Hi, our machine-builder customers keep asking for a compact pneumatic four-jaw centric gripper that they can bolt into their assembly cells. It should pick pins of 6 to 11 mm from outside and rings with 12 to 16 mm bores from inside, up to 2.8 kg, and come ready with fingers for that. I expect 400 a year, and parts plus assembly should stay under €450 each.

Each jaw needs 4 mm of stroke, done in 0.02 s, and the four together should close with 570 N at 6 bar. Some lines run at 8 bar. Customers also fit long fingers of their own, so each jaw must take 500 N of lift, set off so that it brings 25 N·m of tilt and 20 N·m of roll, and separately 10 N·m of twist. Space is tight: at most 90 mm across with the jaws open, not counting air fittings and leads, and at most 46 mm from mounting face to finger seat. Keep it under 700 g complete, because it rides on small robots. The cells are dry and fairly clean, so IP40 will do, but some customers want to blow in purge air through an M5 port.

It has to fit what they already own. Their adapter plates have four M5 threads on a 56 mm circle, two opposite 4 mm pins on the same circle, 22.5° from a screw, and two air outlets on it, 20° either side of a screw, for M4 ports with 4 x 1.5 O-rings. Others feed air from the side through M5 fittings and 4 mm tube. Their fingers use two M3 screws 12 mm apart with 5 mm centring sleeves. Open and closed must be reported at 24 V by the round 4 mm slot-mounted magnetic switches they stock, with M8 plugs, and a switch must be replaceable with the gripper still on the robot.

# The design

**What the numbers ask for**

Three loads size this gripper. Closing takes 570 N from four jaws at 6 bar. The cylinder must hold 8 bar. Long customer fingers load each jaw guide far harder than the grip does: 500 N of lift with 25 N·m of tilt and 20 N·m of roll, then 10 N·m of twist.

The payload follows from the grip. At a friction of 0.1, 570 N holds 57 N, about twice the 27 N weight of 2.8 kg.

**Jaws between the screws**

The adapter's M5 threads sit on a 56 mm circle, so the screws come from the jaw side. Jaws in line with them would run over the heads at radius 28. The jaws therefore run on the diagonals, and each screw gets an open pocket 9.5 wide.

The same circle limits the cylinder. A 5.5 hole at radius 28 starts at 25.25, which leaves 2.25 of wall outside a 46 mouth. The bore is 45. A second piston in tandem would add at least one piston and one stroke, 12 + 6.4 mm, and take the 41.3 mm height to nearly 60. One piston has to do.

**One wedge, and its angle**

Four bell cranks could turn the piston's motion outward, but they need four levers and four pivots, each with play of its own. One cross-shaped wedge with a sloping T-hook on each arm drives all four jaws both ways, keeps them centred and stops them sliding out.

The closing side has π/4 × (45² − 10²) = 1,512 mm², so 907 N at 6 bar. With friction 0.15 on hooks and guides, the jaws get P/tan(angle + 8.5°) − 0.15P:

- At 45° that is about 535 N, too little.
- At 20° the piston needs 11.4 mm of stroke, play included. That adds 5 mm to the cylinder and as much again above the wedge, and breaks the 46 mm limit.
- At 33° the stroke is 6.39 mm and the force about 890 N. The surplus covers seal friction and tilting jaws.

If an off-centre part leaves one jaw bearing alone, its thrust goes sideways into the stem. Opening at 8 bar, that is 1,272/tan 33° = 1,960 N on a bush 10 wide and 5.4 long inside its chamfers, or 36 MPa. The bronze bush sits at z = 17.2 to 23.2, where the thrust line crosses the axis with the jaws closed. Its boss hangs 6.5 mm below the cylinder's roof, where a cup in the piston makes room for it. Placed above the piston instead, it would take the height to about 48.

**Guides for long fingers**

Each jaw has three ribs a side, with 15° flanks that touch over 1.85 mm. About 25 mm stays engaged when open. Tilt gives 25,000 × 6/(6 × 1.85 × 25.3²) = 21 MPa, roll adds about 11 and lift 2. A single rib of the same depth would see about 100 MPa. Twist alone gives about 32 MPa, because side load also goes through the flanks.

**Materials and processes at 400 a year**

This volume doesn't pay for casting or forging tools, so the metal pieces are cut from bar or sheet.

- **Housing:** 7075-T6, turned, milled, broached, fine-bored, hard anodised and honed in the cylinder. It holds roughly 90 cm³ of metal: 250 g in aluminium, but about 700 g in steel, the whole mass limit. Both channels run straight across, so a broach can pass through.
- **Base jaws and wedge:** 16MnCr5, machined soft, case-hardened, then ground where a wheel can reach. Wire-cutting 1,600 T-slots a year after hardening would be more exact. The cost aim decides for broaching them soft, with 0.05 mm of play on each hook face.
- **Piston and bottom cover:** 7075-T6, turned; the cover is then milled to four ears that pass between the adapter's screws.
- **Fingers:** 42CrMo4, milled, hardened and ground on their seats.
- **Centring sleeves:** 100Cr6, turned, hardened and ground.
- **Top cover and label:** laser-cut 304 sheet and cut PET film.

The bush, guide ring, seals, magnet, screws, fittings and switches are bought.

**Air without cut seals**

Port A opens the jaws. Its 2.2 feed enters the 46 mouth below the 45 bore, so the piston seal never crosses a hole. Port B rises through a drilled hole to a plugged cross hole in the cylinder's roof, above the seal's travel. Each side port joins its M4 port in the mounting face, which is plugged when unused. A plugged M5 port leads purge air to the wedge room.

Opening fills 10.2 cm³ to 7 bar absolute, or 71 cm³ of free air in 0.02 s. That is close to what a 2.2 hole passes.

**Two switches, one magnet**

The magnet is a ring, so the piston needs no clocking. It is plastic-bonded and weak enough that a switch set 3 mm beyond one end of the stroke should sense it only near that end. Each C-slot has a side window about 13 mm long for a 12 mm switch, which goes in sideways, slides to its place and is clamped. The leads leave from the fixed housing, so no cable or hose crosses a moving joint.

**Fingers for pins and rings**

Four 90° points meet at the centre. Flats at radius 2.3 close on pins, and tips on top form a 10 mm boss that opens into bores. Each finger sits on two sleeves and two M3 screws.

**Assembly and service**

1. Rod seal, bush and plugs go into the housing.
2. The greased jaws wait 8 mm out while the wedge comes down from above. Its stem finds the rod seal and the bush first; then the hooks enter the slots and draw the jaws in.
3. The piston comes from below and is held by one M5 screw at 6 N·m. That gives about 6 kN of preload against 1.2 kN of pull at 8 bar.
4. Bottom cover, top cover, label, sleeves, fingers, fittings and switches follow.

Fingers and switches change with the gripper on the robot. Seals need it off.

**Check against the brief**

- **Closing force, 570 N:** to be tested; about 890 N before seal and tilt friction.
- **Payload, 2.8 kg:** to be tested with the force.
- **Stroke, 4 mm:** met at nominal sizes only. The piston's travel gives 6.39 × tan 33° = 4.15. Hook play costs 0.1/cos 33° = 0.12 at reversal, and the jaws' vertical play in their guides about 0.03 more, which leaves 4.0. A travel of 4/tan 33° = 6.16 would fall about 0.15 short, so the piston's cup is deep enough for 0.23 mm more. The piston's rim and seal and the wedge's top keep 0.34 mm of room above. Tolerances on stops, hooks and slots must still be added up, and the cup deepened to cover them.
- **0.02 s:** to be tested, both without and with check valves in line; the feed holes have little in reserve.
- **8 bar:** met by calculation for the cylinder. The cylinder's thinnest side wall, 1.5 beside the cover threads, sees about 12 MPa, and each cover screw 330 N. The hooks' 2.6 webs and the jaws' slot lips have yet to be calculated for one jaw bearing alone, fatigue included.
- **Pins 6 to 11:** met, 4.6 to about 12.7. A pin must enter at least 7.5 mm to reach the full flats.
- **Bores 12 to 16:** met, about 10.2 to 17.8.
- **Jaw loads:** to be tested in the guides, at about 34 MPa for lift with its moments and 32 MPa for twist. To be tested at the finger screws too, which have almost no margin even before tilt: on a 7 mm wide finger, lift and roll pull at least 500 + 20,000/3.5 = 6.2 kN on two M3 screws with about 6.6 kN of preload. The manual therefore asks for long fingers at least 10 mm wide. They use the full 9.2 mm of the jaw's flat top, and the pull drops to 500 + 20,000/4.6, about 4.8 kN. Tilt can add up to 25,000/12 = 2.1 kN at the outer screw, which makes 4.5 kN against its 3.3 kN of preload. So the joint isn't shown to hold: it needs a calculation under all three loads before release, and a wider seat on the jaw if it opens.
- **Width, 90 mm:** met, 80.6 over the open fingers.
- **Height, 46 mm:** met, 41.3.
- **Mass, 700 g:** met at about 600 g; check valves mounted on the robot add to its load.
- **IP40:** to be tested. The guides have no wipers, and purge air is the help for dusty cells.
- **Adapter, air, finger and purge interfaces:** met, with 5.5 mm screw holes, two 4 mm H7 pin holes and M4 ports on the 56 mm circle, pins 22.5° and ports 20° from a screw, 7 x 1.1 O-ring seats, M5 side and purge ports, and M3 threads 12 apart with 5 mm sleeves.
- **Switches:** fit, M8 plugs and side replacement are met for the 12 mm long 24 V switch drawn; the switching points are to be tested. The buyer must tell us the length of the stocked switches, as longer ones need longer windows.
- **€450:** not costed. Bar stock, soft-broached slots, a single piston and bought seals, bush and switches serve it.

Two more weak points remain. A jaw can shift about 0.08 mm sideways before its flanks bear. No spring keeps the grip if air fails, and the part would fall. The manual therefore requires a piloted check valve with a service vent in each air line, close to the gripper, wherever a falling part could hurt someone. These valves belong to the cell's air lines, not to the gripper. How long the grip then holds has to be tested.

design.py (build123d, millimetres) builds the pieces and their assembly, and ends with product, the parts list, where each made piece names the folder of its shop programs. Its other words: bodies: what moves as one, the first standing still; joins: how the copies of a body hold; joints: a tree, each at 0 in the pose drawn; flexible: thin and springy; stops: copies that meet at the end of a range; couples: gears, screws, belts and cables; cables: drawn only; order: each copy with the way it comes from, and how far; show: about six seconds of the product at work; stands: false if it is held, hung or bolted down; mounted: what a wall, door or bench holds; in_place: wound, tied or threaded where it sits; yearly: how many are made in a year; spec: the ratings, loads, sizes and flows of such a product; aside: pushed off its place meanwhile; drives: what moves each axis; tools: tool points with their payload. Part 1 of 2:

FILE: design.py
"""Pneumatic four-jaw centric gripper, size 64, closed, with fingers, air fittings and two magnetic switches."""

from math import cos, hypot, pi, radians, sin, sqrt, tan

from build123d import *


# Housing, outside; z = 0 is the mounting face
BODY_D = 76
BODY_H = 40
FOOT_D = 70  # the body steps in under the collar
FOOT_H = 14
COLLAR_TOP = 29
FLATS = 66
BEVEL_H = 4
BEVEL_ANGLE = 30
EDGE = 0.3
MOUNT_R = 28  # four ISO 4762 M5 screws on a circle of 56
MOUNT_D = 5.5
POCKET_W = 9.5
SIDE_FLAT_X = 36.5
SIDE_FLAT_Y = 3.5
LABEL_Y = -19.9
LABEL_L = 20.6
LABEL_W = 5.2
LABEL_T = 0.3
LABEL_PLAY = 0.15
LABEL_SEAT = 0.4
LABEL_EDGE = 0.2
COLLAR_EDGE_ARC = 46  # the chamfer on the collar stops short of the guide block
DOWEL_D = 4  # H7, for the adapter's ISO 2338 centring pins
DOWEL_DEPTH = 6
DOWEL_ANGLES = (157.5, 337.5)

# Multi-tooth guide; heights count from the channel's floor, which is level with the collar
JAW_ANGLES = (45, 135, 225, 315)
JAW_STROKE = 4
JAW_TRAVEL = JAW_STROKE + 0.15  # play in the hooks and guides takes the surplus at reversal
CHANNEL_W = 10.2
GROOVES_W = 14.9
GROOVE_H = 2.1  # at the channel's wall
TOOTH_EDGE = 0.2  # the chamfers on the housing's teeth clear the radii at the roots of the jaw's ribs
FLANK_ANGLE = 15
RIB_PITCH = 3
RIB_LEVELS = [1.7 + k * RIB_PITCH for k in range(3)]
FLANK_PLAY = 0.035  # on all twelve flanks, before the housing's hard coat, which takes 0.013 of it

# Base jaw; x counts from the gripper's axis, with the jaw closed
JAW_W = 10
RIBS_W = 14.6
JAW_BOTTOM = 0.2
JAW_TOP = 12.3
JAW_STEP_TOP = 10.8  # the inner end runs under the top cover
JAW_INNER = 8
JAW_STEP = 17.3
JAW_OUTER = 35.3
JAW_EDGE = 0.4
FINGER_HOLES = (20.3, 32.3)
RIB_LEAD = 0.6
RIB_RELIEF = 0.45  # the flanks run out this far from the body
RIB_ROOT = 0.3
FINGER_SCREW_L = 12
FINGER_THREAD = 8.2
SLEEVE_D = 5
SLEEVE_BORE = 3.2
SLEEVE_L = 3.8
SLEEVE_SEAT = 2
SLEEVE_PLAY = 0.02
SLEEVE_EDGE = 0.2

# Wedge hook and the jaws' T-slots; places count square to the slope, from the axis at the channel's floor
WEDGE_ANGLE = 33
SLOT_FLOOR = 16
SLOT_ROOF = 13
LIP_FACE = 10.5
SLOT_W = 7
NECK_W = 3
SLOT_CORNER = 0.5
HOOK_PLAY = 0.05
HOOK_LEAD = 0.5  # under the hooks and round the slots' mouths
HOOK_W = 6.2
HOOK_EDGE = 0.3  # the chamfers along each T clear the radii in its slot's corners
WEB_W = 2.6
HOOK_ROOT = 9.8  # a disc cutter leaves no radius at the roots of the hooks
JAW_WAIT = 8  # how far out a jaw stands when its hook enters
WEDGE_D = 40
WEDGE_TOP = 4.27
WEDGE_BOTTOM = -2.5
WEDGE_FILLET = 3.2
ROOM_D = 20  # the housing's room for the wedge
ROOM_FLOOR = 26.2
ROOM_ARM_W = 7.4
ROOM_ARM_END = 22
ROOM_CORNER = 3.2

# Piston; heights count from its lower stop face
BORE_D = 45
ROD_D = 10
PISTON_Z = 4.8
PISTON_STROKE = JAW_TRAVEL / tan(radians(WEDGE_ANGLE))
PISTON_D = BORE_D - 0.5
PISTON_RIM = (4.4, 11.97)
PISTON_BOSS_D = 16
PISTON_WEB = 3
CUP_D = 22
CUP_FLOOR = 5.77
PISTON_SEAL = (41, 2)
PISTON_GROOVE = (41.6, 2.6, 9.77)  # root diameter, width, height of its middle
GUIDE_RING = (41.9, 44.9, 2.4)  # its groove is to ISO 10766
RING_GROOVE = (GUIDE_RING[0], 2.5, 6.6)
RING_SLIT = 1.5
PISTON_HOLE_D = 5.3
PISTON_SCREW_L = 16
SCREW_SEAL = (5, 1)
SCREW_GLAND = (7.5, 0.8)
MAGNET = (32, 40, 2)  # a ring, so the piston needs no clocking
MAGNET_SEAT_D = MAGNET[0] - 0.2
MAGNET_Z = PISTON_Z + PISTON_RIM[0] - MAGNET[2] / 2

# Cylinder: a wide mouth takes the cover and port A's feed hole, so that the piston seal crosses no edge
MOUTH_D = 46
MOUTH_END = 8.8
LEAD_ANGLE = 20  # wherever a seal is pushed on or in
BORE_ROOF = 23.5

# Stem guide: a boss hangs into the piston's cup and is its upper stop; its bush lies where a single jaw's thrust crosses the axis
GUIDE_D = 21
GUIDE_END = PISTON_Z + CUP_FLOOR + PISTON_STROKE
BUSH = (ROD_D, 16, 6)
BUSH_PRESS = 0.03  # ISO 4379: s6 in an H7 seat
BUSH_SHOULDER = GUIDE_END + BUSH[2] + 0.2
ROD_SEAL = (ROD_D, 1.5)
ROD_GLAND = (12.4, 2)
LIP_D = ROD_D + 0.3
STEM_D = ROD_D - 0.04
STEM_LEAD = 0.5
STEM_RELIEF = (0.2, 1)
STEM_FREE = 5  # the screw stretches over this length and the piston's web
STEM_THREAD = 14.5
STEM_END = PISTON_Z + PISTON_WEB - COLLAR_TOP

# Bottom cover: its ears seat on metal, and its spigot carries an O-ring
BASE_D = 47
BASE_Z = 0.2
BASE_T = 2.6
BASE_H = 6.2
BASE_PLAY = 0.15
BASE_SCREW_R = 26
BASE_THREAD = 6.5
BASE_SEAT = BASE_Z + BASE_T
BASE_LEAD = 0.4
EAR_W = 8.4
EAR_FILLET = 2.7
SPIGOT_D = MOUTH_D - 0.1
BASE_SEAL = (43, 1.5)
BASE_GROOVE = (43.6, 2, 4.4)
STOP_D = PISTON_BOSS_D + 2
WELL_D = 11
WELL_FLOOR = 1.5
BASE_SINK_D = 6.9
M3_CLEAR = 3.4

# Top cover
COVER_D = 34
COVER_T = 1
COVER_SCREW_R = 13.5
COVER_SINK_D = 6
COVER_HOLE_D = 4.6
COVER_THREAD = 6
COVER_LEAD = 0.6  # the screw's head reaches through the cover into the housing

# Air: port A opens the jaws, port B closes them
PORT_A, PORT_B = 250, 290
PORT_Z = 8.5
PORT_FACE = FOOT_D / 2 - 0.4
PORT_FACE_D = 9
PORT_THREAD = 4.8  # M5 x 0.8
PORT_END = 26.5
FEED_D = 2.2
FEED_Z = 7.6
CROSS_Z = 23.7  # it opens in the cylinder's roof, above the piston seal's way
CROSS_END = 20
RISER_D = 2.5
RISER_DEPTH = CROSS_Z - 0.5
CROSS_THREAD = 5
DIRECT_SEAT_D = 7  # M4 direct ports, with seats for O-rings 4 x 1.5
DIRECT_SEAT = 1.1
DIRECT_THREAD = 6.5
DIRECT_DEPTH = 7.6
PURGE_ANGLE = 258
PURGE_Z = 25
PURGE_FEED_Z = 25.9
PURGE_THREAD = 6.5
PLUG_SUNK = 0.2
TAP_DRILL = {3: 2.5, 4: 3.3, 5: 4.2}
PITCH = {2: 0.4, 3: 0.5, 4: 0.7, 5: 0.8}
DRILL_PAST = 3  # pitches that a blind hole is drilled past its thread

# Switch recess, with two C-slots for round 4 mm switches; each has a window, so that a switch is changed from the side
RECESS_ANGLE = 68
RECESS_W = 12
RECESS_FLOOR = 29.5
RECESS_TOP = 28
RECESS_CORNER = 2.2
SCOOP_W = 13
SCOOP_FLOOR = 29.8
SCOOP_TOP = 35
SCOOP_CORNER = 4.2
C_SLOT_D = 4.2
C_SLOT_R = 27
C_SLOT_SIDES = (-2.8, 2.8)
C_SLOT_DEPTH = 28.3
C_NECK_W = 2.6
C_WINDOWS = ((14.4, RECESS_TOP - EDGE), (-2, 13.4))  # from and to, along each slot
C_WINDOW_W = C_SLOT_D + 0.1
C_WINDOW_CORNER = 1.3
SWITCH_D = 4
SWITCH_L = 12
SWITCH_SCREW_Z = 5.5
SWITCH_LEAD_Z = 9.8
SWITCH_NOSE = 3.5
SWITCH_SPOT = 2.5  # from its tip to where it senses
SWITCH_AHEAD = 3  # it senses the magnet within about 4, so each is set this far beyond its end of the stroke
SWITCH_TIPS = (MAGNET_Z - SWITCH_AHEAD - SWITCH_SPOT, MAGNET_Z + PISTON_STROKE + SWITCH_AHEAD - SWITCH_SPOT)  # closed, open
SWITCH_ENTRIES = ((sum(C_WINDOWS[0]) - SWITCH_L) / 2, C_WINDOWS[1][1] - SWITCH_L - 0.8)
SWITCH_R = C_SLOT_R + sqrt(C_SLOT_D**2 - C_NECK_W**2) / 2 - sqrt(SWITCH_D**2 - C_NECK_W**2) / 2

# Finger; x counts from the gripper's axis
FINGER_W = 7
FINGER_H = 10
FINGER_END = 36
FINGER_APEX = 0.2
FINGER_NOSE = 2.3
FINGER_EDGE = 0.2
FINGER_EDGE_FROM = 6.8  # the chamfers stop short of the tips
FINGER_BLEND = 0.5
TIP_R = 5
TIP_H = 3.5
NEST_W = 3.2
NEST_END = 9.8
NEST_DEPTH = 4
COUNTERBORE_D = 6
COUNTERBORE_DEPTH = 5.3
FINGER_Z = COLLAR_TOP + JAW_TOP

# Air fitting; z counts from the port's face
FITTING_STUD = 3.5
FITTING_AF = 8
FITTING_SEAL = (5, 7.8, 0.6)
FITTING_SLEEVE = (3.2, 9.2)
FITTING_SLEEVE_D = 9.2
FITTING_CORE_D = 6.5
FITTING_NUT = (11.2, 15.2)

# Switch leads
LEAD_D = 2.1
COIL_R = 17.3
COIL_Z = 3.4
COIL_CENTRES = ((30.3, 63), (-32.5, 58.3))
TIES = (((70, 0), (181, 70)), ((137, 0), (0, 80)))  # bearing on the coil, and how far the head is turned up
STRAND_R = 1.25
PLUG_L = 34
PLUG_NUT = (21, 27)
PLUG_NUT_D = 9.5
PLUG_TAIL_D = 7
PLUG_WAIST_D = 6
PLUG_DIP = 8
PLUG_KNURLS = 24
TAG_Z = 8.5
TAG_L = 18
TAG_W = 4.4
TAG_SADDLE = 4.2
TAG_BRIDGE = 1.2
TAG_ROLLS = (80, -65)
TIE_W = 2.5

LOW = (Align.CENTER, Align.CENTER, Align.MIN)
OUTWARD = (Align.MIN, Align.CENTER)
SLOPE = Plane.XY.rotated((0, -WEDGE_ANGLE, 0))  # z runs up the hook, x is square to it


def polar(r, angle, side=0):
    """The point r out along a bearing and side to the left of it."""
    a = radians(angle)
    return r * cos(a) - side * sin(a), r * sin(a) + side * cos(a)


def radial(r, angle, z, side=0):
    """A plane that looks outward along a bearing; its y is up."""
    return Plane((*polar(r, angle, side), z), x_dir=(*polar(0, angle, 1), 0), z_dir=(*polar(1, angle), 0))


def groove_flank(level, way, y):
    """The height of a groove's upper (way 1) or lower (way -1) flank, y from the channel's middle."""
    return level + way * (GROOVE_H / 2 - (y - CHANNEL_W / 2) * tan(radians(FLANK_ANGLE)))


def rib_flank(level, way, y):
    return groove_flank(level, way, y) - way * FLANK_PLAY


def both_sides(half):
    return half + [(-y, z) for y, z in reversed(half)]


def channel_profile():
    wall, tip, top = CHANNEL_W / 2, GROOVES_W / 2, BODY_H - COLLAR_TOP
    flank = ((wall, TOOTH_EDGE), (wall + TOOTH_EDGE, 0), (tip, 0))
    grooves = [(y, groove_flank(level, way, y) + way * edge) for level in RIB_LEVELS for way in (-1, 1) for y, edge in flank[::-way]]
    return both_sides([(wall, 0), *grooves, (wall, top - EDGE), (wall + 2 * EDGE, top + EDGE)])


def jaw_section():
    """Three ribs a side; each stands on a straight neck with rounded roots."""
    side, neck, tip = JAW_W / 2, JAW_W / 2 + RIB_RELIEF, RIBS_W / 2
    ribs = [(y, rib_flank(level, way, max(y, neck))) for level in RIB_LEVELS for way in (-1, 1) for y in (tip, neck, side)[::way]]
    with BuildSketch() as section:
        Polygon(*both_sides([(side, JAW_BOTTOM), *ribs, (side, JAW_TOP - JAW_EDGE), (side - JAW_EDGE, JAW_TOP)]), align=None)
        fillet([v for v in section.vertices() if abs(abs(v.X) - side) < 0.01 and JAW_BOTTOM + RIB_ROOT < v.Y < JAW_STEP_TOP], RIB_ROOT)
    return section.sketch


def slot_outline():
    """The jaw's T-slot, seen along the hook, with the recess before its lips."""
    half = [(0, SLOT_W / 2), (LIP_FACE, SLOT_W / 2), (LIP_FACE, NECK_W / 2), (SLOT_ROOF, NECK_W / 2), (SLOT_ROOF, SLOT_W / 2), (SLOT_FLOOR, SLOT_W / 2)]
    with BuildSketch() as outline:
        Polygon(*[(x, -y) for x, y in half], *reversed(half), align=None)
        fillet([v for v in outline.vertices() if v.X > 0 and abs(v.Y) > NECK_W], SLOT_CORNER)
    return outline.sketch


def on_slope(place, z):
    """The radius at which a sloping face of hook or slot passes a height."""
    return (place - z * sin(radians(WEDGE_ANGLE))) / cos(radians(WEDGE_ANGLE))


def jaw_plan():
    """The jaw from above; the corners of its ribs are cut off, as a lead-in."""
    tip = RIBS_W / 2
    half = [(JAW_OUTER, tip - RIB_LEAD), (JAW_OUTER - RIB_LEAD, tip), (JAW_INNER + RIB_LEAD, tip), (JAW_INNER, tip - RIB_LEAD)]
    return half + [(x, -y) for x, y in reversed(half)]


def lead_in(rise):
    """The length of a seal's lead-in."""
    return rise / tan(radians(LEAD_ANGLE))


def grooved(r, groove):
    """The corners of a ring's groove in a diameter, from below."""
    d, width, z = groove
    return [(r, z - width / 2), (d / 2, z - width / 2), (d / 2, z + width / 2), (r, z + width / 2)]


def eared_outline(grow=0):
    """The bottom cover's outline: a disc with an ear for each screw."""
    with BuildSketch() as outline:
        Circle(BASE_D / 2 + grow)
        for angle in JAW_ANGLES[:2]:
            SlotCenterToCenter(2 * BASE_SCREW_R, EAR_W + 2 * grow, rotation=angle)
        fillet([v for v in outline.vertices() if abs(hypot(v.X, v.Y) - BASE_D / 2 - grow) < 0.01 and abs(v.Y) > 1], EAR_FILLET - grow)
    return outline.sketch


def scoop_outline():
    """The notch through the collar that gives the switch leads room; its floor is parallel to the flat."""
    sides, a = (-SCOOP_W / 2, SCOOP_W / 2), radians(RECESS_ANGLE)
    inner = [polar((SCOOP_FLOOR - side * cos(a)) / sin(a), RECESS_ANGLE, side) for side in sides]
    return [inner[0], *(polar(BODY_D / 2 + SCOOP_W, RECESS_ANGLE, side) for side in sides), inner[1]]


def drill_depth(size, thread):
    return thread + DRILL_PAST * PITCH[size]


def turned(profile):
    """A sketch to revolve about z, from (radius, z) points."""
    with BuildSketch(Plane.XZ) as section:
        Polygon(*profile, align=None)
    return section.sketch


def bore(place, d, depth, lead=0, point=0):
    """What a drill takes out below a plane: with a lead-in at the mouth, and the drill's point if its angle is given."""
    r, tip = d / 2, d / 2 / tan(radians(point / 2)) if point else 0
    mouth = [(r + lead, 0), (r, -lead)] if lead else [(r, 0)]
    with BuildPart() as hole:
        revolve(turned([(0, 0), *mouth, (r, -depth), (0, -depth - tip)]), Axis.Z)
    return hole.part.moved(place.location if isinstance(place, Plane) else place)


def tapped(place, size, thread, lead=EDGE):
    """A blind metric thread with its tap hole."""
    return [bore(place, size, thread, lead), bore(place, TAP_DRILL[size], drill_depth(size, thread), point=140)]


def at(r, angle, z, side=0):
    return Pos(*polar(r, angle, side), z)


def below(r, angle, z=0, side=0):
    return at(r, angle, z, side) * Rot(180, 0, 0)


def cylinder_profile():
    """From the cover's seat to the roof."""
    mouth, wall = MOUTH_D / 2, BORE_D / 2
    return [(mouth + BASE_LEAD, BASE_SEAT), (mouth, BASE_SEAT + lead_in(BASE_LEAD)), (mouth, MOUTH_END), (wall, MOUTH_END + lead_in(mouth - wall)), (wall, BORE_ROOF)]


def guide_profile():
    """From the boss's end to the lip; the bush closes the rod seal's gland."""
    seat, gland, top = BUSH[1] / 2, ROD_GLAND[0] / 2, BUSH_SHOULDER + ROD_GLAND[1]
    return [(seat + EDGE, GUIDE_END), (seat, GUIDE_END + EDGE), (seat, BUSH_SHOULDER), (gland + EDGE, BUSH_SHOULDER), (gland, BUSH_SHOULDER + EDGE), (gland, top), (LIP_D / 2, top)]


def housing_profile():
    foot, collar = FOOT_D / 2, BODY_D / 2
    return [*guide_profile()[::-1], (GUIDE_D / 2, GUIDE_END), (GUIDE_D / 2, BORE_ROOF), *cylinder_profile()[::-1],
            (MOUTH_D / 2 + BASE_LEAD, 0), (foot - EDGE, 0), (foot, EDGE), (foot, FOOT_H), (collar - EDGE, FOOT_H), (collar, FOOT_H + EDGE),
            (collar, BODY_H - EDGE), (collar - EDGE, BODY_H), (ROOM_D / 2 + EDGE, BODY_H), (ROOM_D / 2, BODY_H - EDGE), (ROOM_D / 2, ROOM_FLOOR),
            (LIP_D / 2 + EDGE, ROOM_FLOOR), (LIP_D / 2, ROOM_FLOOR - EDGE)]


def make_housing():
    flat, bevel = FLATS / 2, BEVEL_H * tan(radians(BEVEL_ANGLE))
    with BuildPart() as housing:
        # Turned body with cylinder, stem guide and wedge room
        revolve(turned(housing_profile()), Axis.Z)
        # Guide block: four bevelled flats, each with a screw pocket
        for angle in (0, 90, 180, 270):
            with BuildSketch(Plane.XZ.rotated((0, 0, angle))):
                Polygon((flat, COLLAR_TOP), (BODY_D, COLLAR_TOP), (BODY_D, BODY_H), (flat - bevel, BODY_H), (flat, BODY_H - BEVEL_H), align=None)
            extrude(amount=BODY_D / 2, both=True, mode=Mode.SUBTRACT)
            with BuildSketch(Plane.XZ.rotated((0, 0, angle + 90)).offset(MOUNT_R)):
                Polygon(*both_sides([(POCKET_W / 2, COLLAR_TOP), (POCKET_W / 2, BODY_H - EDGE), (POCKET_W / 2 + EDGE, BODY_H)]), align=None)
            extrude(amount=POCKET_W, mode=Mode.SUBTRACT)
            add(bore(at(MOUNT_R, angle, BODY_H), POCKET_W, BODY_H - COLLAR_TOP, EDGE), mode=Mode.SUBTRACT)
            add([bore(at(MOUNT_R, angle, COLLAR_TOP), MOUNT_D, COLLAR_TOP, EDGE), bore(below(MOUNT_R, angle), MOUNT_D, 1, EDGE)], mode=Mode.SUBTRACT)
            with BuildSketch(Plane.XZ.rotated((0, 0, angle - COLLAR_EDGE_ARC / 2))):
                with Locations((BODY_D / 2 + EDGE, COLLAR_TOP + EDGE)):
                    RegularPolygon(3 * EDGE, 4)
            revolve(axis=Axis.Z, revolution_arc=COLLAR_EDGE_ARC, mode=Mode.SUBTRACT)
        # Two toothed channels, straight across, and the wedge room's arms below them
        for angle in JAW_ANGLES[:2]:
            with BuildSketch(radial(0, angle, COLLAR_TOP)):
                Polygon(*channel_profile(), align=None)
            extrude(amount=BODY_D, both=True, mode=Mode.SUBTRACT)
            with BuildSketch(Plane.XY.offset(ROOM_FLOOR)):
                RectangleRounded(2 * ROOM_ARM_END, ROOM_ARM_W, ROOM_CORNER, rotation=angle)
            extrude(amount=COLLAR_TOP - ROOM_FLOOR, mode=Mode.SUBTRACT)
        # Label recess, and threads for the top cover
        with BuildSketch(Plane.XY.offset(BODY_H)):
            with Locations((0, LABEL_Y)):
                SlotOverall(LABEL_L + 2 * LABEL_PLAY, LABEL_W + 2 * LABEL_PLAY)
        extrude(amount=-LABEL_SEAT, mode=Mode.SUBTRACT)
        with BuildSketch(Plane.XY.offset(BODY_H)):
            with Locations((0, LABEL_Y)):
                SlotOverall(LABEL_L + 2 * (LABEL_PLAY + LABEL_EDGE), LABEL_W + 2 * (LABEL_PLAY + LABEL_EDGE))
        extrude(amount=-EDGE, taper=45, mode=Mode.SUBTRACT)
        for angle in (0, 180):
            add(tapped(at(COVER_SCREW_R, angle, BODY_H), 3, COVER_THREAD, COVER_LEAD), mode=Mode.SUBTRACT)
        # Shallow flat on the collar
        with BuildSketch(Plane.XY.offset(FOOT_H)):
            with Locations((SIDE_FLAT_X, SIDE_FLAT_Y)):
                Rectangle(RECESS_W, RECESS_W, align=Align.MIN)
        extrude(amount=COLLAR_TOP - FOOT_H, mode=Mode.SUBTRACT)
        # Mounting face: seat of the bottom cover, its threads, and the pin holes
        extrude(eared_outline(BASE_PLAY), amount=BASE_SEAT, mode=Mode.SUBTRACT)
        for angle in JAW_ANGLES:
            add(tapped(below(BASE_SCREW_R, angle, BASE_SEAT), 3, BASE_THREAD), mode=Mode.SUBTRACT)
        for angle in DOWEL_ANGLES:
            add([bore(below(MOUNT_R, angle), DOWEL_D, DOWEL_DEPTH, EDGE), bore(below(MOUNT_R, angle), DOWEL_D - 0.2, DOWEL_DEPTH + 1, point=140)], mode=Mode.SUBTRACT)
        # Main ports, each joined to its direct port in the mounting face
        for angle in (PORT_A, PORT_B):
            face = radial(PORT_FACE, angle, PORT_Z)
            add([bore(face.offset(1), PORT_FACE_D, 1), bore(face, 5, PORT_THREAD, EDGE), bore(face, TAP_DRILL[5], PORT_FACE - PORT_END, point=140)], mode=Mode.SUBTRACT)
            place = below(MOUNT_R, angle)
            add([bore(place, DIRECT_SEAT_D, DIRECT_SEAT), bore(place, 4, DIRECT_THREAD), bore(place, TAP_DRILL[4], DIRECT_DEPTH, point=140)], mode=Mode.SUBTRACT)
        # A feeds under the piston; B rises to a cross hole above it; purge air goes to the wedge room
        for angle, z, end in ((PORT_A, FEED_Z, BORE_D / 2), (PORT_B, CROSS_Z, CROSS_END), (PURGE_ANGLE, PURGE_FEED_Z, ROOM_D / 2 - 1)):
            add(bore(radial(FOOT_D / 2, angle, z), FEED_D, FOOT_D / 2 - end), mode=Mode.SUBTRACT)
        add(bore(below(MOUNT_R, PORT_B), RISER_D, RISER_DEPTH, point=140), mode=Mode.SUBTRACT)
        cross, purge = radial(BODY_D / 2, PORT_B, CROSS_Z), radial(BODY_D / 2, PURGE_ANGLE, PURGE_Z)
        add([bore(cross, 3, CROSS_THREAD, EDGE), bore(cross, TAP_DRILL[3], BODY_D / 2 - PORT_END, point=140)], mode=Mode.SUBTRACT)
        add(tapped(purge, 5, PURGE_THREAD), mode=Mode.SUBTRACT)
        # Switch recess with its two C-slots, and the notch for the leads
        with BuildSketch(radial(RECESS_FLOOR, RECESS_ANGLE, 0)):
            RectangleRounded(RECESS_W, 2 * RECESS_TOP, RECESS_CORNER)
        extrude(amount=RECESS_W, mode=Mode.SUBTRACT)
        for side, (low, high) in zip(C_SLOT_SIDES, C_WINDOWS):
            add(bore(below(C_SLOT_R, RECESS_ANGLE, 0, side), C_SLOT_D, C_SLOT_DEPTH, point=140), mode=Mode.SUBTRACT)
            with BuildSketch(radial(C_SLOT_R, RECESS_ANGLE, 0, side)):
                SlotOverall(2 * (RECESS_TOP - EDGE), C_NECK_W, rotation=90)
                with Locations((0, (low + high) / 2)):
                    RectangleRounded(C_WINDOW_W, high - low, C_WINDOW_CORNER)
            extrude(amount=RECESS_FLOOR - C_SLOT_R, mode=Mode.SUBTRACT)
        with BuildSketch() as scoop:
            Polygon(*scoop_outline(), align=None)
            fillet(scoop.vertices().sort_by(Axis.Y)[:2], SCOOP_CORNER)
        extrude(amount=SCOOP_TOP, mode=Mode.SUBTRACT)
    return housing.part


def make_base_jaw():
    with BuildPart() as jaw:
        with BuildSketch(Plane.YZ.offset(JAW_INNER)):
            add(jaw_section())
        extrude(amount=JAW_OUTER - JAW_INNER)
        with BuildSketch():
            Polygon(*jaw_plan(), align=None)
        extrude(amount=JAW_TOP, mode=Mode.INTERSECT)
        # Step under the top cover
        with Locations((0, 0, JAW_STEP_TOP)):
            Box(2 * JAW_STEP, RIBS_W, JAW_TOP, align=LOW, mode=Mode.SUBTRACT)
        # Oblique T-slot for the wedge's hook, with a lead-in round its mouth
        with BuildSketch(SLOPE):
            add(slot_outline())
        extrude(amount=JAW_OUTER, both=True, mode=Mode.SUBTRACT)
        inner, outer = on_slope(SLOT_ROOF, JAW_STEP_TOP) + 0.1, on_slope(SLOT_FLOOR, JAW_STEP_TOP) + HOOK_LEAD
        with BuildSketch(Plane.XY.offset(JAW_STEP_TOP)):
            with Locations((inner, 0)):
                RectangleRounded(outer - inner, SLOT_W + 2 * HOOK_LEAD, 1, align=OUTWARD)
        extrude(amount=-0.9, taper=45, mode=Mode.SUBTRACT)
        # Finger threads with sleeve seats
        for x in FINGER_HOLES:
            add([bore(Pos(x, 0, JAW_TOP), SLEEVE_D, SLEEVE_SEAT, SLEEVE_EDGE), *tapped(Pos(x, 0, JAW_TOP), 3, FINGER_THREAD, 0)], mode=Mode.SUBTRACT)
    return jaw.part


def wedge_profile():
    stem, neck, rim = STEM_D / 2, STEM_D / 2 - STEM_RELIEF[0], WEDGE_D / 2
    return [(0, STEM_END), (stem - STEM_LEAD, STEM_END), (stem, STEM_END + lead_in(STEM_LEAD)), (stem, WEDGE_BOTTOM - STEM_RELIEF[1]), (neck, WEDGE_BOTTOM - STEM_RELIEF[1]),
            (neck, WEDGE_BOTTOM), (rim - HOOK_LEAD, WEDGE_BOTTOM), (rim, WEDGE_BOTTOM + HOOK_LEAD), (rim, WEDGE_TOP), (0, WEDGE_TOP)]


def make_wedge_hook():
    with BuildPart() as wedge:
        revolve(turned(wedge_profile()), Axis.Z)
        # Four arms
        with BuildSketch(Plane.XY.offset(WEDGE_BOTTOM)):
            with GridLocations(WEDGE_D + HOOK_W, WEDGE_D + HOOK_W, 2, 2):
                RectangleRounded(WEDGE_D, WEDGE_D, WEDGE_FILLET)
        extrude(amount=WEDGE_TOP - WEDGE_BOTTOM, mode=Mode.SUBTRACT)
        for angle in (0, 90, 180, 270):
            # Each ends in a sloping T: its back opens the jaw, its two shoulders close it
            with BuildSketch(Plane(Rot(0, 0, angle) * SLOPE.location)):
                with Locations((SLOT_FLOOR - HOOK_PLAY, 0)):
                    Rectangle(WEDGE_D, 2 * HOOK_W, align=OUTWARD)
                with Locations(*[(HOOK_ROOT, way * (WEB_W + HOOK_W) / 2) for way in (-1, 1)]):
                    Rectangle(SLOT_ROOF + HOOK_PLAY - HOOK_ROOT, HOOK_W, align=OUTWARD)
                with Locations(*[(face, way * HOOK_W / 2) for face in (SLOT_ROOF + HOOK_PLAY, SLOT_FLOOR - HOOK_PLAY) for way in (-1, 1)]):
                    RegularPolygon(HOOK_EDGE, 4)
            extrude(amount=WEDGE_D, both=True, mode=Mode.SUBTRACT)
            # Lead-in on both sides of the T
            with BuildSketch(radial(on_slope(LIP_FACE + 1, WEDGE_BOTTOM), angle, WEDGE_BOTTOM)):
                with GridLocations(HOOK_W, 0, 2, 1):
                    RegularPolygon(HOOK_LEAD, 4)
            extrude(amount=WEDGE_D / 2, mode=Mode.SUBTRACT)
        # Thread for the piston screw, behind a free length
        end = below(0, 0, STEM_END)
        add([*tapped(end, 5, STEM_THREAD, 0), bore(end, PISTON_HOLE_D, STEM_FREE, point=140)], mode=Mode.SUBTRACT)
    return wedge.part


def piston_profile():
    rim, boss, seat, cup, (low, high) = PISTON_D / 2, PISTON_BOSS_D / 2, MAGNET_SEAT_D / 2, CUP_D / 2, PISTON_RIM
    hole, gland, under = PISTON_HOLE_D / 2, SCREW_GLAND[0] / 2, low - MAGNET[2]
    return [(hole, SCREW_GLAND[1]), (gland, SCREW_GLAND[1]), (gland, 0), (boss - EDGE, 0), (boss, EDGE), (boss, under), (seat - EDGE, under), (seat, under + EDGE), (seat, low),
            (rim - EDGE, low), (rim, low + EDGE), *grooved(rim, RING_GROOVE), *grooved(rim, PISTON_GROOVE), (rim, high - EDGE), (rim - EDGE, high),
            (cup + EDGE, high), (cup, high - EDGE), (cup, CUP_FLOOR), (ROD_D / 2 + EDGE, CUP_FLOOR), (ROD_D / 2, CUP_FLOOR - EDGE), (ROD_D / 2, PISTON_WEB), (hole, PISTON_WEB)]


def make_piston():
    with BuildPart() as piston:
        revolve(turned(piston_profile()), Axis.Z)
    return piston.part


def make_bottom_cover():
    spigot, stop = SPIGOT_D / 2, PISTON_Z - BASE_Z
    with BuildPart() as cover:
        extrude(eared_outline(), amount=BASE_T)
        # Spigot with the seal's groove; a step in it is the piston's lower stop, round a well for the screw's head
        revolve(turned([(0, BASE_T), (spigot, BASE_T), *grooved(spigot, BASE_GROOVE), (spigot, BASE_H - EDGE), (spigot - EDGE, BASE_H), (0, BASE_H)]), Axis.Z)
        add([bore(Pos(0, 0, BASE_H), STOP_D, BASE_H - stop), bore(Pos(0, 0, stop), WELL_D, stop - WELL_FLOOR)], mode=Mode.SUBTRACT)
        with Locations(*[below(BASE_SCREW_R, angle) for angle in JAW_ANGLES]):
            CounterSinkHole(M3_CLEAR / 2, BASE_SINK_D / 2, counter_sink_angle=90)
    return cover.part


def make_top_cover():
    with BuildPart() as cover:
        Cylinder(COVER_D / 2, COVER_T, align=LOW)
        with Locations((COVER_SCREW_R, 0, COVER_T), (-COVER_SCREW_R, 0, COVER_T)):
            CounterSinkHole(COVER_HOLE_D / 2, COVER_SINK_D / 2, counter_sink_angle=90)
    return cover.part


def make_label():
    with BuildPart() as label:
        with BuildSketch():
            SlotOverall(LABEL_L, LABEL_W)
        extrude(amount=LABEL_T)
    return label.part


def finger_outline():
    """A bar with a 90 degree point, whose nose is cut off."""
    half = [(FINGER_END, FINGER_W / 2), (FINGER_APEX + FINGER_W / 2, FINGER_W / 2), (FINGER_NOSE, FINGER_NOSE - FINGER_APEX)]
    return half + [(x, -y) for x, y in reversed(half)]


def make_finger():
    with BuildPart() as finger:
        # The four points together carry a round boss, which grips in a bore and blends into the top face
        with BuildSketch(Plane.XZ) as section:
            Polygon((0, 0), (2 * FINGER_END, 0), (2 * FINGER_END, FINGER_H), (TIP_R, FINGER_H), (TIP_R, FINGER_H + TIP_H), (0, FINGER_H + TIP_H), align=None)
            fillet(section.vertices().sort_by_distance((TIP_R, FINGER_H, 0))[0], FINGER_BLEND)
        revolve(axis=Axis.Z)
        with BuildSketch():
            Polygon(*finger_outline(), align=None)
        extrude(amount=FINGER_H + TIP_H, mode=Mode.INTERSECT)
        chamfer(finger.faces().sort_by(Axis.X)[-1].edges().sort_by(Axis.Z)[-1], FINGER_EDGE)
        with BuildSketch(radial(FINGER_EDGE_FROM, 0, FINGER_H)):
            with GridLocations(FINGER_W, 0, 2, 1):
                RegularPolygon(FINGER_EDGE, 4)
        extrude(amount=FINGER_END, mode=Mode.SUBTRACT)
        # A slot with chamfered rims parts the boss into two tips
        with BuildSketch(Plane.XY.offset(FINGER_H - NEST_DEPTH)):
            SlotOverall(2 * NEST_END, NEST_W)
        extrude(amount=NEST_DEPTH + TIP_H, mode=Mode.SUBTRACT)
        with BuildSketch(Plane.XY.offset(FINGER_H)):
            SlotCenterPoint(((FINGER_EDGE_FROM + NEST_END - NEST_W / 2) / 2, 0), (FINGER_EDGE_FROM, 0), NEST_W + 2 * FINGER_EDGE)
        extrude(amount=-2 * FINGER_EDGE, taper=45, mode=Mode.SUBTRACT)
        with BuildSketch(radial(0, 0, FINGER_H + TIP_H)):
            with GridLocations(NEST_W, 0, 2, 1):
                RegularPolygon(FINGER_EDGE, 4)
        extrude(amount=TIP_R, mode=Mode.SUBTRACT)
        for x in FINGER_HOLES:
            add([bore(Pos(x, 0, FINGER_H), COUNTERBORE_D, COUNTERBORE_DEPTH, FINGER_EDGE), bore(Pos(x, 0, FINGER_H), M3_CLEAR, FINGER_H)], mode=Mode.SUBTRACT)
            add(bore(below(x, 0), SLEEVE_D, SLEEVE_SEAT, SLEEVE_EDGE), mode=Mode.SUBTRACT)  # sleeve seat
    return finger.part


def make_centring_sleeve():
    with BuildPart() as sleeve:
        Cylinder((SLEEVE_D - SLEEVE_PLAY) / 2, SLEEVE_L, align=LOW)
        chamfer(sleeve.edges().filter_by(GeomType.CIRCLE), EDGE)
        Hole(SLEEVE_BORE / 2)
    return sleeve.part


# Bought parts


def socket(z, across, depth):
    with BuildPart() as key:
        with BuildSketch(Plane.XY.offset(z)):
            RegularPolygon(across / 2, 6, major_radius=False)
        extrude(amount=-depth)
    return key.part


def cap_screw(d, length, head, key):
    with BuildPart() as screw:
        revolve(turned([(0, -length), (0.38 * d, -length), (d / 2, 0.12 * d - length), (d / 2, 0), (head / 2, 0), (head / 2, 0.9 * d), (head / 2 - 0.1 * d, d), (0, d)]), Axis.Z)
        add(socket(d, key, 0.55 * d), mode=Mode.SUBTRACT)
    return screw.part


def sunk_screw(d, length, head, key):
    with BuildPart() as screw:
        revolve(turned([(0, -length), (0.4 * d, -length), (d / 2, 0.1 * d - length), (d / 2, (d - head) / 2), (head / 2, 0), (0, 0)]), Axis.Z)
        add(socket(0, key, 0.44 * d), mode=Mode.SUBTRACT)
    return screw.part


def button_screw(d, length, head, key):
    high = 0.55 * d
    with BuildPart() as screw:
        with BuildSketch(Plane.XZ):
            with BuildLine():
                Polyline((0.75 * key, high), (0, high), (0, -length), (0.38 * d, -length), (d / 2, 0.12 * d - length), (d / 2, 0), (head / 2, 0), (head / 2, 0.08 * d))
                RadiusArc((head / 2, 0.08 * d), (0.75 * key, high), -d)
            make_face()
        revolve(axis=Axis.Z)
        add(socket(high, key, 0.42 * d), mode=Mode.SUBTRACT)
    return screw.part


def set_screw(d, length, key):
    with BuildPart() as screw:
        revolve(turned([(0, -length), (0.38 * d, -length), (d / 2, 0.12 * d - length), (d / 2, 0), (0, 0)]), Axis.Z)
        add(socket(0, key, 0.39 * length), mode=Mode.SUBTRACT)
    return screw.part


def o_ring(inside, cord):
    with BuildPart() as ring:
        Torus((inside + cord) / 2, cord / 2)
    return ring.part


def flat_ring(inside, outside, thickness):
    with BuildPart() as ring:
        Cylinder(outside / 2, thickness, align=LOW)
        Hole(inside / 2)
    return ring.part


def make_bush():
    with BuildPart() as bush:
        add(flat_ring(BUSH[0], BUSH[1] + BUSH_PRESS, BUSH[2]))
        chamfer(bush.edges().filter_by(GeomType.CIRCLE), EDGE)
    return bush.part


def make_guide_ring():
    with BuildPart() as ring:
        add(flat_ring(*GUIDE_RING))
        with Locations((BORE_D / 2, 0, 0)):
            Box(BORE_D / 4, RING_SLIT, GUIDE_RING[2], align=LOW, mode=Mode.SUBTRACT)
    return ring.part


def make_air_fitting():
    (hex_top, sleeve_top), (nut, end), core, seat = FITTING_SLEEVE, FITTING_NUT, FITTING_CORE_D / 2, FITTING_SEAL[2]
    with BuildPart() as fitting:
        # Stud M5, core and the nut's round skirt; the bore takes a 4 mm tube
        revolve(turned([(1.2, -FITTING_STUD), (2.1, -FITTING_STUD), (2.5, 0.4 - FITTING_STUD), (2.5, seat), (3.9, seat), (3.9, hex_top), (core, hex_top), (core, sleeve_top),
                        (4.4, sleeve_top), (4.4, nut), (3.9, nut), (3.9, end), (2.3, end), (2, end - 0.3), (2, hex_top), (1.2, hex_top)]), Axis.Z)
        for low, high in ((seat, hex_top), (nut, end)):
            with BuildSketch(Plane.XY.offset(low)):
                RegularPolygon(FITTING_AF / 2, 6, major_radius=False)
                Circle(4.4, mode=Mode.INTERSECT)
                Circle(core, mode=Mode.SUBTRACT)
            extrude(amount=high - low)
        # The collar leaves a spanner no room, so a key turns it through the bore
        add(socket(hex_top, 2.5, hex_top), mode=Mode.SUBTRACT)
    return fitting.part


def make_fitting_sleeve():
    with BuildPart() as sleeve:
        with Locations((0, 0, FITTING_SLEEVE[0])):
            Cylinder(FITTING_SLEEVE_D / 2, FITTING_SLEEVE[1] - FITTING_SLEEVE[0], align=LOW)
        chamfer(sleeve.edges().filter_by(GeomType.CIRCLE), EDGE)
        Hole(FITTING_CORE_D / 2)
    return sleeve.part


def make_switch():
    with BuildPart() as switch:
        Cylinder(SWITCH_D / 2, SWITCH_L, align=LOW)
        chamfer(switch.edges().filter_by(GeomType.CIRCLE), EDGE)
        # The lead leaves sideways, through the slot's neck
        with BuildSketch(Plane.YZ):
            with Locations((0, SWITCH_LEAD_Z)):
                SlotOverall(3, C_NECK_W - 0.2, rotation=90)
        extrude(amount=SWITCH_NOSE)
        add(bore(radial(SWITCH_D / 2, 0, SWITCH_SCREW_Z), 2, SWITCH_D), mode=Mode.SUBTRACT)
    return switch.part


def make_plug_body():
    tail, waist = PLUG_TAIL_D / 2, PLUG_WAIST_D / 2
    ribs = [point for z in (1.5, 3.5) for point in ((tail, z), (tail - 0.9, z), (tail - 0.9, z + 0.9), (tail, z + 0.9))]
    with BuildPart() as body:
        revolve(turned([(0, 0), (tail - 0.6, 0), (tail, 0.6), *ribs, (tail, 5.5), (waist, 6), (waist, 11), (3.9, 12), (4.4, PLUG_NUT[0] - 0.5), (3.9, PLUG_NUT[0]), (0, PLUG_NUT[0])]), Axis.Z)
    return body.part


def make_plug_nut():
    (low, high), r = PLUG_NUT, PLUG_NUT_D / 2
    rings = [point for z in (low + 1.8, high - 2.2) for point in ((r, z), (r - 0.3, z + 0.2), (r, z + 0.4))]
    crests = [point for z in range(high + 1, PLUG_L - 1) for point in ((4, z), (3.5, z + 0.5))]
    with BuildPart() as nut:
        # Coupling screw M8 x 1 with three contact pins, to IEC 61076-2-104
        revolve(turned([(0, low), (r - 0.4, low), (r, low + 0.4), *rings, (r, high - 0.4), (r - 0.4, high), (4, high), *crests, (4, PLUG_L - 1), (3.5, PLUG_L), (2.9, PLUG_L), (2.9, high), (0, high)]), Axis.Z)
        with BuildSketch(Plane.XY.offset(low)):
            with PolarLocations(r, PLUG_KNURLS):
                RegularPolygon(0.25, 4)
        extrude(amount=high - low, mode=Mode.SUBTRACT)
        with Locations(*[at(1.7, angle, high) for angle in (0, 90, 180)]):
            Cylinder(0.5, 6, align=LOW)
    return nut.part


def make_plug_tag():
    foot, back = PLUG_WAIST_D / 2, PLUG_WAIST_D / 2 + TAG_SADDLE
    with BuildPart() as tag:
        # A saddle with an eye for the tie carries the holder for a marker strip
        with BuildSketch(Plane.XZ):
            Polygon((foot, -2.3), (back, -5.5), (back, 5.5), (foot, 2.3), align=None)
            with Locations((foot + TAG_BRIDGE, 0)):
                Rectangle(2, TIE_W + 1, align=OUTWARD, mode=Mode.SUBTRACT)
            with Locations((back, 0)):
                Rectangle(3, TAG_L, align=OUTWARD)
        extrude(amount=TAG_W / 2, both=True)
        with Locations((back + 1.6, 0, 0)):
            Box(0.8, TAG_W - 1.2, TAG_L, mode=Mode.SUBTRACT)
    return tag.part


def make_tag_tie():
    with BuildPart() as tie:
        with BuildSketch() as held:
            Circle(PLUG_WAIST_D / 2)
            Rectangle(PLUG_WAIST_D / 2 + TAG_BRIDGE, TAG_W, align=OUTWARD)
            inside = held.sketch
            offset(amount=1)
            add(inside, mode=Mode.SUBTRACT)
        extrude(amount=TIE_W / 2, both=True)
        with Locations((-PLUG_WAIST_D / 2 - 2.2, 0, 0)):
            Box(3.8, 4.2, 4.4)
    return tie.part


def make_cable_tie():
    with BuildPart() as tie:
        with BuildSketch(Plane.XZ):
            Circle(COIL_Z)
            Circle(STRAND_R + LEAD_D / 2, mode=Mode.SUBTRACT)
        extrude(amount=TIE_W / 2, both=True)
        with Locations((COIL_Z + 1.2, 0, 0.5)):
            Box(3.8, 4.4, 4.2)
    return tie.part


def plug_place(x, y, heading):
    dip = radians(PLUG_DIP)
    return Plane((x, y, PLUG_L * sin(dip) + 3.9), x_dir=(*polar(sin(dip), heading), cos(dip)), z_dir=(*polar(cos(dip), heading), -sin(dip)))


PLUGS = [plug_place(22, 46.3, 171), plug_place(-26, 40, 0)]
TAGS = [place.location * Pos(0, 0, TAG_Z) * Rot(0, 0, roll) for place, roll in zip(PLUGS, TAG_ROLLS)]


def coil(centre, start, sweep, lay):
    """Points and directions along a coiled lead; its three strands twist round each other."""
    way, points = (1 if sweep > 0 else -1), []
    for angle in range(0, abs(sweep) + 1, 45):
        twist = radians(lay + angle / 3)
        x, y = polar(COIL_R - STRAND_R * cos(twist), start + way * angle)
        points.append(([centre[0] + x, centre[1] + y, COIL_Z + STRAND_R * sin(twist)], [*polar(0, start + way * angle, way), 0]))
    return points


def lead(k, past, start, sweep, lay):
    """From a switch's nose past the plugs, round its coil and into its own plug."""
    nose = [*polar(SWITCH_R + SWITCH_NOSE, RECESS_ANGLE, C_SLOT_SIDES[k]), SWITCH_TIPS[k] + SWITCH_LEAD_Z]
    way = [(nose, [*polar(1, RECESS_ANGLE), 0]), *past, *coil(COIL_CENTRES[k], start, sweep, lay), (list(PLUGS[k].origin), list(PLUGS[k].z_dir))]
    return {"d": LEAD_D, "finish": "black rubber", "through": [["housing", point, direction] for point, direction in way]}

if __name__ == "__main__":
    jaw, finger, sleeve, finger_screw = make_base_jaw(), make_finger(), make_centring_sleeve(), cap_screw(3, FINGER_SCREW_L, 5.5, 2.5)
    base_screw, cover_screw = sunk_screw(3, 8, 6.72, 2), sunk_screw(3, 6, COVER_SINK_D, 2)
    direct_plug, fitting, fitting_sleeve, fitting_seal = set_screw(4, 4, 2), make_air_fitting(), make_fitting_sleeve(), flat_ring(*FITTING_SEAL)
    switch, switch_screw, tie = make_switch(), set_screw(2, 4, 0.9), make_cable_tie()
    plug_body, plug_nut, plug_tag, tag_tie = make_plug_body(), make_plug_nut(), make_plug_tag(), make_tag_tie()
    piston = Pos(0, 0, PISTON_Z)
    switches = list(zip(C_SLOT_SIDES, SWITCH_TIPS))
    holes = [(x, angle) for angle in JAW_ANGLES for x in FINGER_HOLES]
    ports = [radial(PORT_FACE, angle, PORT_Z).location for angle in (PORT_A, PORT_B)]
    screw_top = C_SLOT_R - sqrt(C_SLOT_D**2 - 1.52**2) / 2 + 4
    assembly = Compound(children=[
        Location() * make_housing(),  # Housing-1
        *[Pos(0, 0, COLLAR_TOP) * Rot(0, 0, angle) * jaw for angle in JAW_ANGLES],  # Base jaw
        Pos(0, 0, COLLAR_TOP) * Rot(0, 0, JAW_ANGLES[0]) * make_wedge_hook(),  # Wedge hook-1
        piston * make_piston(),  # Piston-1
        piston * Pos(0, 0, PISTON_GROOVE[2]) * o_ring(*PISTON_SEAL),  # Piston seal-1
        piston * Pos(0, 0, RING_GROOVE[2] - GUIDE_RING[2] / 2) * make_guide_ring(),  # Guide ring-1
        piston * Pos(0, 0, PISTON_RIM[0] - MAGNET[2]) * flat_ring(*MAGNET),  # Magnet-1
        piston * Pos(0, 0, SCREW_GLAND[1] / 2) * o_ring(*SCREW_SEAL),  # Screw seal-1
        piston * below(0, 0) * button_screw(5, PISTON_SCREW_L, 9.5, 3),  # Piston screw-1
        Pos(0, 0, BUSH_SHOULDER + ROD_GLAND[1] / 2) * o_ring(*ROD_SEAL),  # Rod seal-1
        Pos(0, 0, BUSH_SHOULDER - BUSH[2]) * make_bush(),  # Stem bush-1
        Pos(0, 0, BASE_Z + BASE_GROOVE[2]) * o_ring(*BASE_SEAL),  # Cover seal-1
        Pos(0, 0, BASE_Z) * make_bottom_cover(),  # Bottom cover-1
        *[below(BASE_SCREW_R, angle, BASE_Z + (BASE_SINK_D - 6.72) / 2) * base_screw for angle in JAW_ANGLES],  # Bottom cover screw
        Pos(0, 0, BODY_H) * make_top_cover(),  # Top cover-1
        *[at(COVER_SCREW_R, angle, BODY_H + COVER_T) * cover_screw for angle in (0, 180)],  # Top cover screw
        Pos(0, LABEL_Y, BODY_H - LABEL_SEAT) * make_label(),  # Label-1
        *[at(x, angle, FINGER_Z - SLEEVE_SEAT) * sleeve for x, angle in holes],  # Centring sleeve
        *[Pos(0, 0, FINGER_Z) * Rot(0, 0, angle) * finger for angle in JAW_ANGLES],  # Finger
        *[at(x, angle, FINGER_Z + FINGER_H - COUNTERBORE_DEPTH) * finger_screw for x, angle in holes],  # Finger screw
        *[below(MOUNT_R, angle, DIRECT_SEAT + PLUG_SUNK) * direct_plug for angle in (PORT_A, PORT_B)],  # Direct port plug
        radial(BODY_D / 2 - PLUG_SUNK, PORT_B, CROSS_Z).location * set_screw(3, 4, 1.5),  # Cross hole plug-1
        radial(BODY_D / 2 - PLUG_SUNK, PURGE_ANGLE, PURGE_Z).location * set_screw(5, 5, 2.5),  # Purge port plug-1
        *[port * fitting_seal for port in ports],  # Fitting seal
        *[port * fitting for port in ports],  # Air fitting
        *[port * fitting_sleeve for port in ports],  # Fitting sleeve
        *[at(SWITCH_R, RECESS_ANGLE, z, side) * Rot(0, 0, RECESS_ANGLE) * switch for side, z in switches],  # Magnetic switch
        *[radial(screw_top, RECESS_ANGLE, z + SWITCH_SCREW_Z, side).location * switch_screw for side, z in switches],  # Switch screw
        *[place.location * plug_body for place in PLUGS],  # Plug body
        *[place.location * plug_nut for place in PLUGS],  # Plug nut
        *[place * plug_tag for place in TAGS],  # Plug tag
        *[place * tag_tie for place in TAGS],  # Tag tie
        *[Pos(*centre) * at(COIL_R, angle, COIL_Z) * Rot(0, 0, angle) * Rot(0, -roll, 0) * tie for centre, ties in zip(COIL_CENTRES, TIES) for angle, roll in ties],  # Cable tie
    ])


def copies(name, count, first=1):
    return [f"{name}-{k}" for k in range(first, first + count)]


def thread(male, d, start, end):
    return {"male": male, "d": d, "pitch": PITCH[d], "from": start, "to": end}


BAR = 0.1  # N/mm2
PISTON_AREA = pi * (BORE_D**2 - ROD_D**2) / 4  # on the rod side, which closes the jaws; opening has 5% more
GRIP = 570  # N, of all four jaws together, closing at 6 bar
JAWS = [(k, f"jaw {k}", [*polar(1, angle), 0]) for k, angle in enumerate(JAW_ANGLES, 1)]
FITTING = "straight air fitting M5 for 4 mm tube, hexagon socket 2.5, 10 bar"
PLUG = "moulded plug M8 x 1, 3-pole, with marker tag, 24 V 3 A"
UP, DOWN = [0, 0, 1], [0, 0, -1]

product = {
    "name": "Pneumatic four-jaw centric gripper, size 64",
    "yearly": 400,
    "pieces": {
        "Housing": {"folder": "housing", "material": "aluminium 7075-T6", "finish": "#9a8a5c anodised aluminium"},
        "Base jaw": {"folder": "base_jaw", "material": "case-hardening steel 16MnCr5", "finish": "blackened steel"},
        "Wedge hook": {"folder": "wedge_hook", "material": "case-hardening steel 16MnCr5", "finish": "steel"},
        "Piston": {"folder": "piston", "material": "aluminium 7075-T6", "finish": "aluminium"},
        "Bottom cover": {"folder": "bottom_cover", "material": "aluminium 7075-T6", "finish": "anodised aluminium"},
        "Top cover": {"folder": "top_cover", "material": "stainless steel 304", "finish": "stainless steel"},
        "Label": {"folder": "label", "material": "PET", "finish": "#14203c plastic"},
        "Finger": {"folder": "finger", "material": "alloy steel 42CrMo4", "finish": "steel"},
        "Centring sleeve": {"folder": "centring_sleeve", "material": "bearing steel 100Cr6", "finish": "steel"},
        "Piston seal": {"bought": "ORING 41x2", "material": "rubber NBR"},
        "Rod seal": {"bought": "ORING 10x1.5", "material": "rubber NBR"},
        "Cover seal": {"bought": "ORING 43x1.5", "material": "rubber NBR"},
        "Screw seal": {"bought": "ORING 5x1", "material": "rubber NBR"},
        "Stem bush": {"bought": "plain bush ISO 4379 C 10 x 16 x 6, CuSn8", "material": "phosphor bronze", "finish": "bronze", "grams": 6.4},
        "Guide ring": {"bought": "slit piston guide ring for a 45 bore, 2.4 x 1.5", "material": "acetal (POM)", "finish": "white plastic", "grams": 0.7, "flexible": True},
        "Magnet": {"bought": "plastic-bonded ring magnet 40 x 32 x 2, NdFeB in PA12, Br 0.4 T, axial, for 120 C", "material": "PA12", "finish": "dark grey plastic", "grams": 3.9},
        "Piston screw": {"bought": "ISO7380 M5x16 10.9"},
        "Bottom cover screw": {"bought": "ISO10642 M3x8"},
        "Top cover screw": {"bought": "countersunk socket screw DIN 7991 M3 x 6, A2", "material": "stainless steel 304", "finish": "stainless steel", "grams": 0.4,
                            "threads": [thread(True, 3, [0, 0, -1.5], [0, 0, -6])]},
        "Finger screw": {"bought": "ISO4762 M3x12 12.9", "finish": "zinc steel"},  # zinc flake, tightened to 2 N m
        "Direct port plug": {"bought": "ISO4026 M4x4"},
        "Cross hole plug": {"bought": "ISO4026 M3x4"},
        "Purge port plug": {"bought": "ISO4026 M5x5"},
        "Air fitting": {"bought": FITTING, "material": "brass", "finish": "nickel", "grams": 4.5, "threads": [thread(True, 5, [0, 0, 0], [0, 0, -FITTING_STUD])]},
        "Fitting seal": {"bought": "sealing washer for an M5 air fitting, 5 x 7.8", "material": "PA6", "finish": "light grey plastic", "grams": 0.02},
        "Fitting sleeve": {"bought": FITTING, "material": "acetal (POM)", "finish": "black plastic", "grams": 0.3},
        "Magnetic switch": {"bought": "magnetic switch for a 4 mm C-slot, 2.8 mT, PNP, 24 V 50 mA, short, side lead", "material": "PA6", "finish": "black plastic", "grams": 1,
                            "threads": [thread(False, 2, [SWITCH_D / 2, 0, SWITCH_SCREW_Z], [-SWITCH_D / 2, 0, SWITCH_SCREW_Z])]},
        "Switch screw": {"bought": "ISO4026 M2x4"},
        "Plug body": {"bought": PLUG, "material": "TPU", "finish": "black plastic", "grams": 2},
        "Plug nut": {"bought": PLUG, "material": "brass", "finish": "nickel", "grams": 4},
        "Plug tag": {"bought": PLUG, "material": "PA6", "finish": "light grey plastic", "grams": 0.4},
        "Tag tie": {"bought": "cable tie 2.5 x 100", "material": "PA6", "finish": "black plastic", "grams": 0.1},
        "Cable tie": {"bought": "cable tie 2.5 x 100", "material": "PA6", "finish": "black plastic", "grams": 0.1},
    },
    "bodies": {
        "housing": ["Housing-1"],
        "piston": ["Piston-1", "Wedge hook-1", "Piston seal-1", "Guide ring-1", "Magnet-1", "Screw seal-1", "Piston screw-1"],
        **{name: [f"Base jaw-{k}", f"Finger-{k}", *copies("Centring sleeve", 2, 2 * k - 1), *copies("Finger screw", 2, 2 * k - 1)] for k, name, _ in JAWS},
    },
    "joins": [
        ["Stem bush-1", "Housing-1", "press"],
        ["Magnet-1", "Piston-1", "glue"],
        ["Label-1", "Housing-1", "glue"],
        # Anaerobic thread sealant locks and seals the plugs
        *[[plug, "Housing-1", "glue"] for plug in ("Cross hole plug-1", "Purge port plug-1", *copies("Direct port plug", 2))],
        ["Piston screw-1", "Wedge hook-1", "glue"],
        *[[f"Tag tie-{k}", f"Plug body-{k}", "tie"] for k in (1, 2)],
    ],
    "joints": [
        {"name": "piston", "type": "slide", "on": "housing", "moves": "piston", "at": [0, 0, BUSH_SHOULDER - BUSH[2] / 2], "axis": UP, "range": [0, PISTON_STROKE]},
        *[{"name": name, "type": "slide", "on": "housing", "moves": name, "at": [way[0] * FINGER_HOLES[0], way[1] * FINGER_HOLES[0], COLLAR_TOP + RIB_LEVELS[1]],
           "axis": way, "range": [0, JAW_TRAVEL]} for k, name, way in JAWS],
    ],
    "stops": [{"joint": "piston", "at": 0, "between": ["Piston-1", "Bottom cover-1"]}, {"joint": "piston", "at": PISTON_STROKE, "between": ["Piston-1", "Housing-1"]}],
    "couples": [{"follows": name, "drive": "piston", "ratio": JAW_TRAVEL / PISTON_STROKE, "between": [f"Base jaw-{k}", "Wedge hook-1"]} for k, name, _ in JAWS],
    "drives": [{"joint": "piston", "by": ["Housing-1", "Piston-1"], "rated": round(6 * BAR * PISTON_AREA), "peak": round(8 * BAR * PISTON_AREA), "speed": round(PISTON_STROKE / 0.02), "brake": False}],
    "tools": [{"on": "Finger-1", "at": [0, 0, FINGER_Z + FINGER_H], "payload_kg": 2.8}],
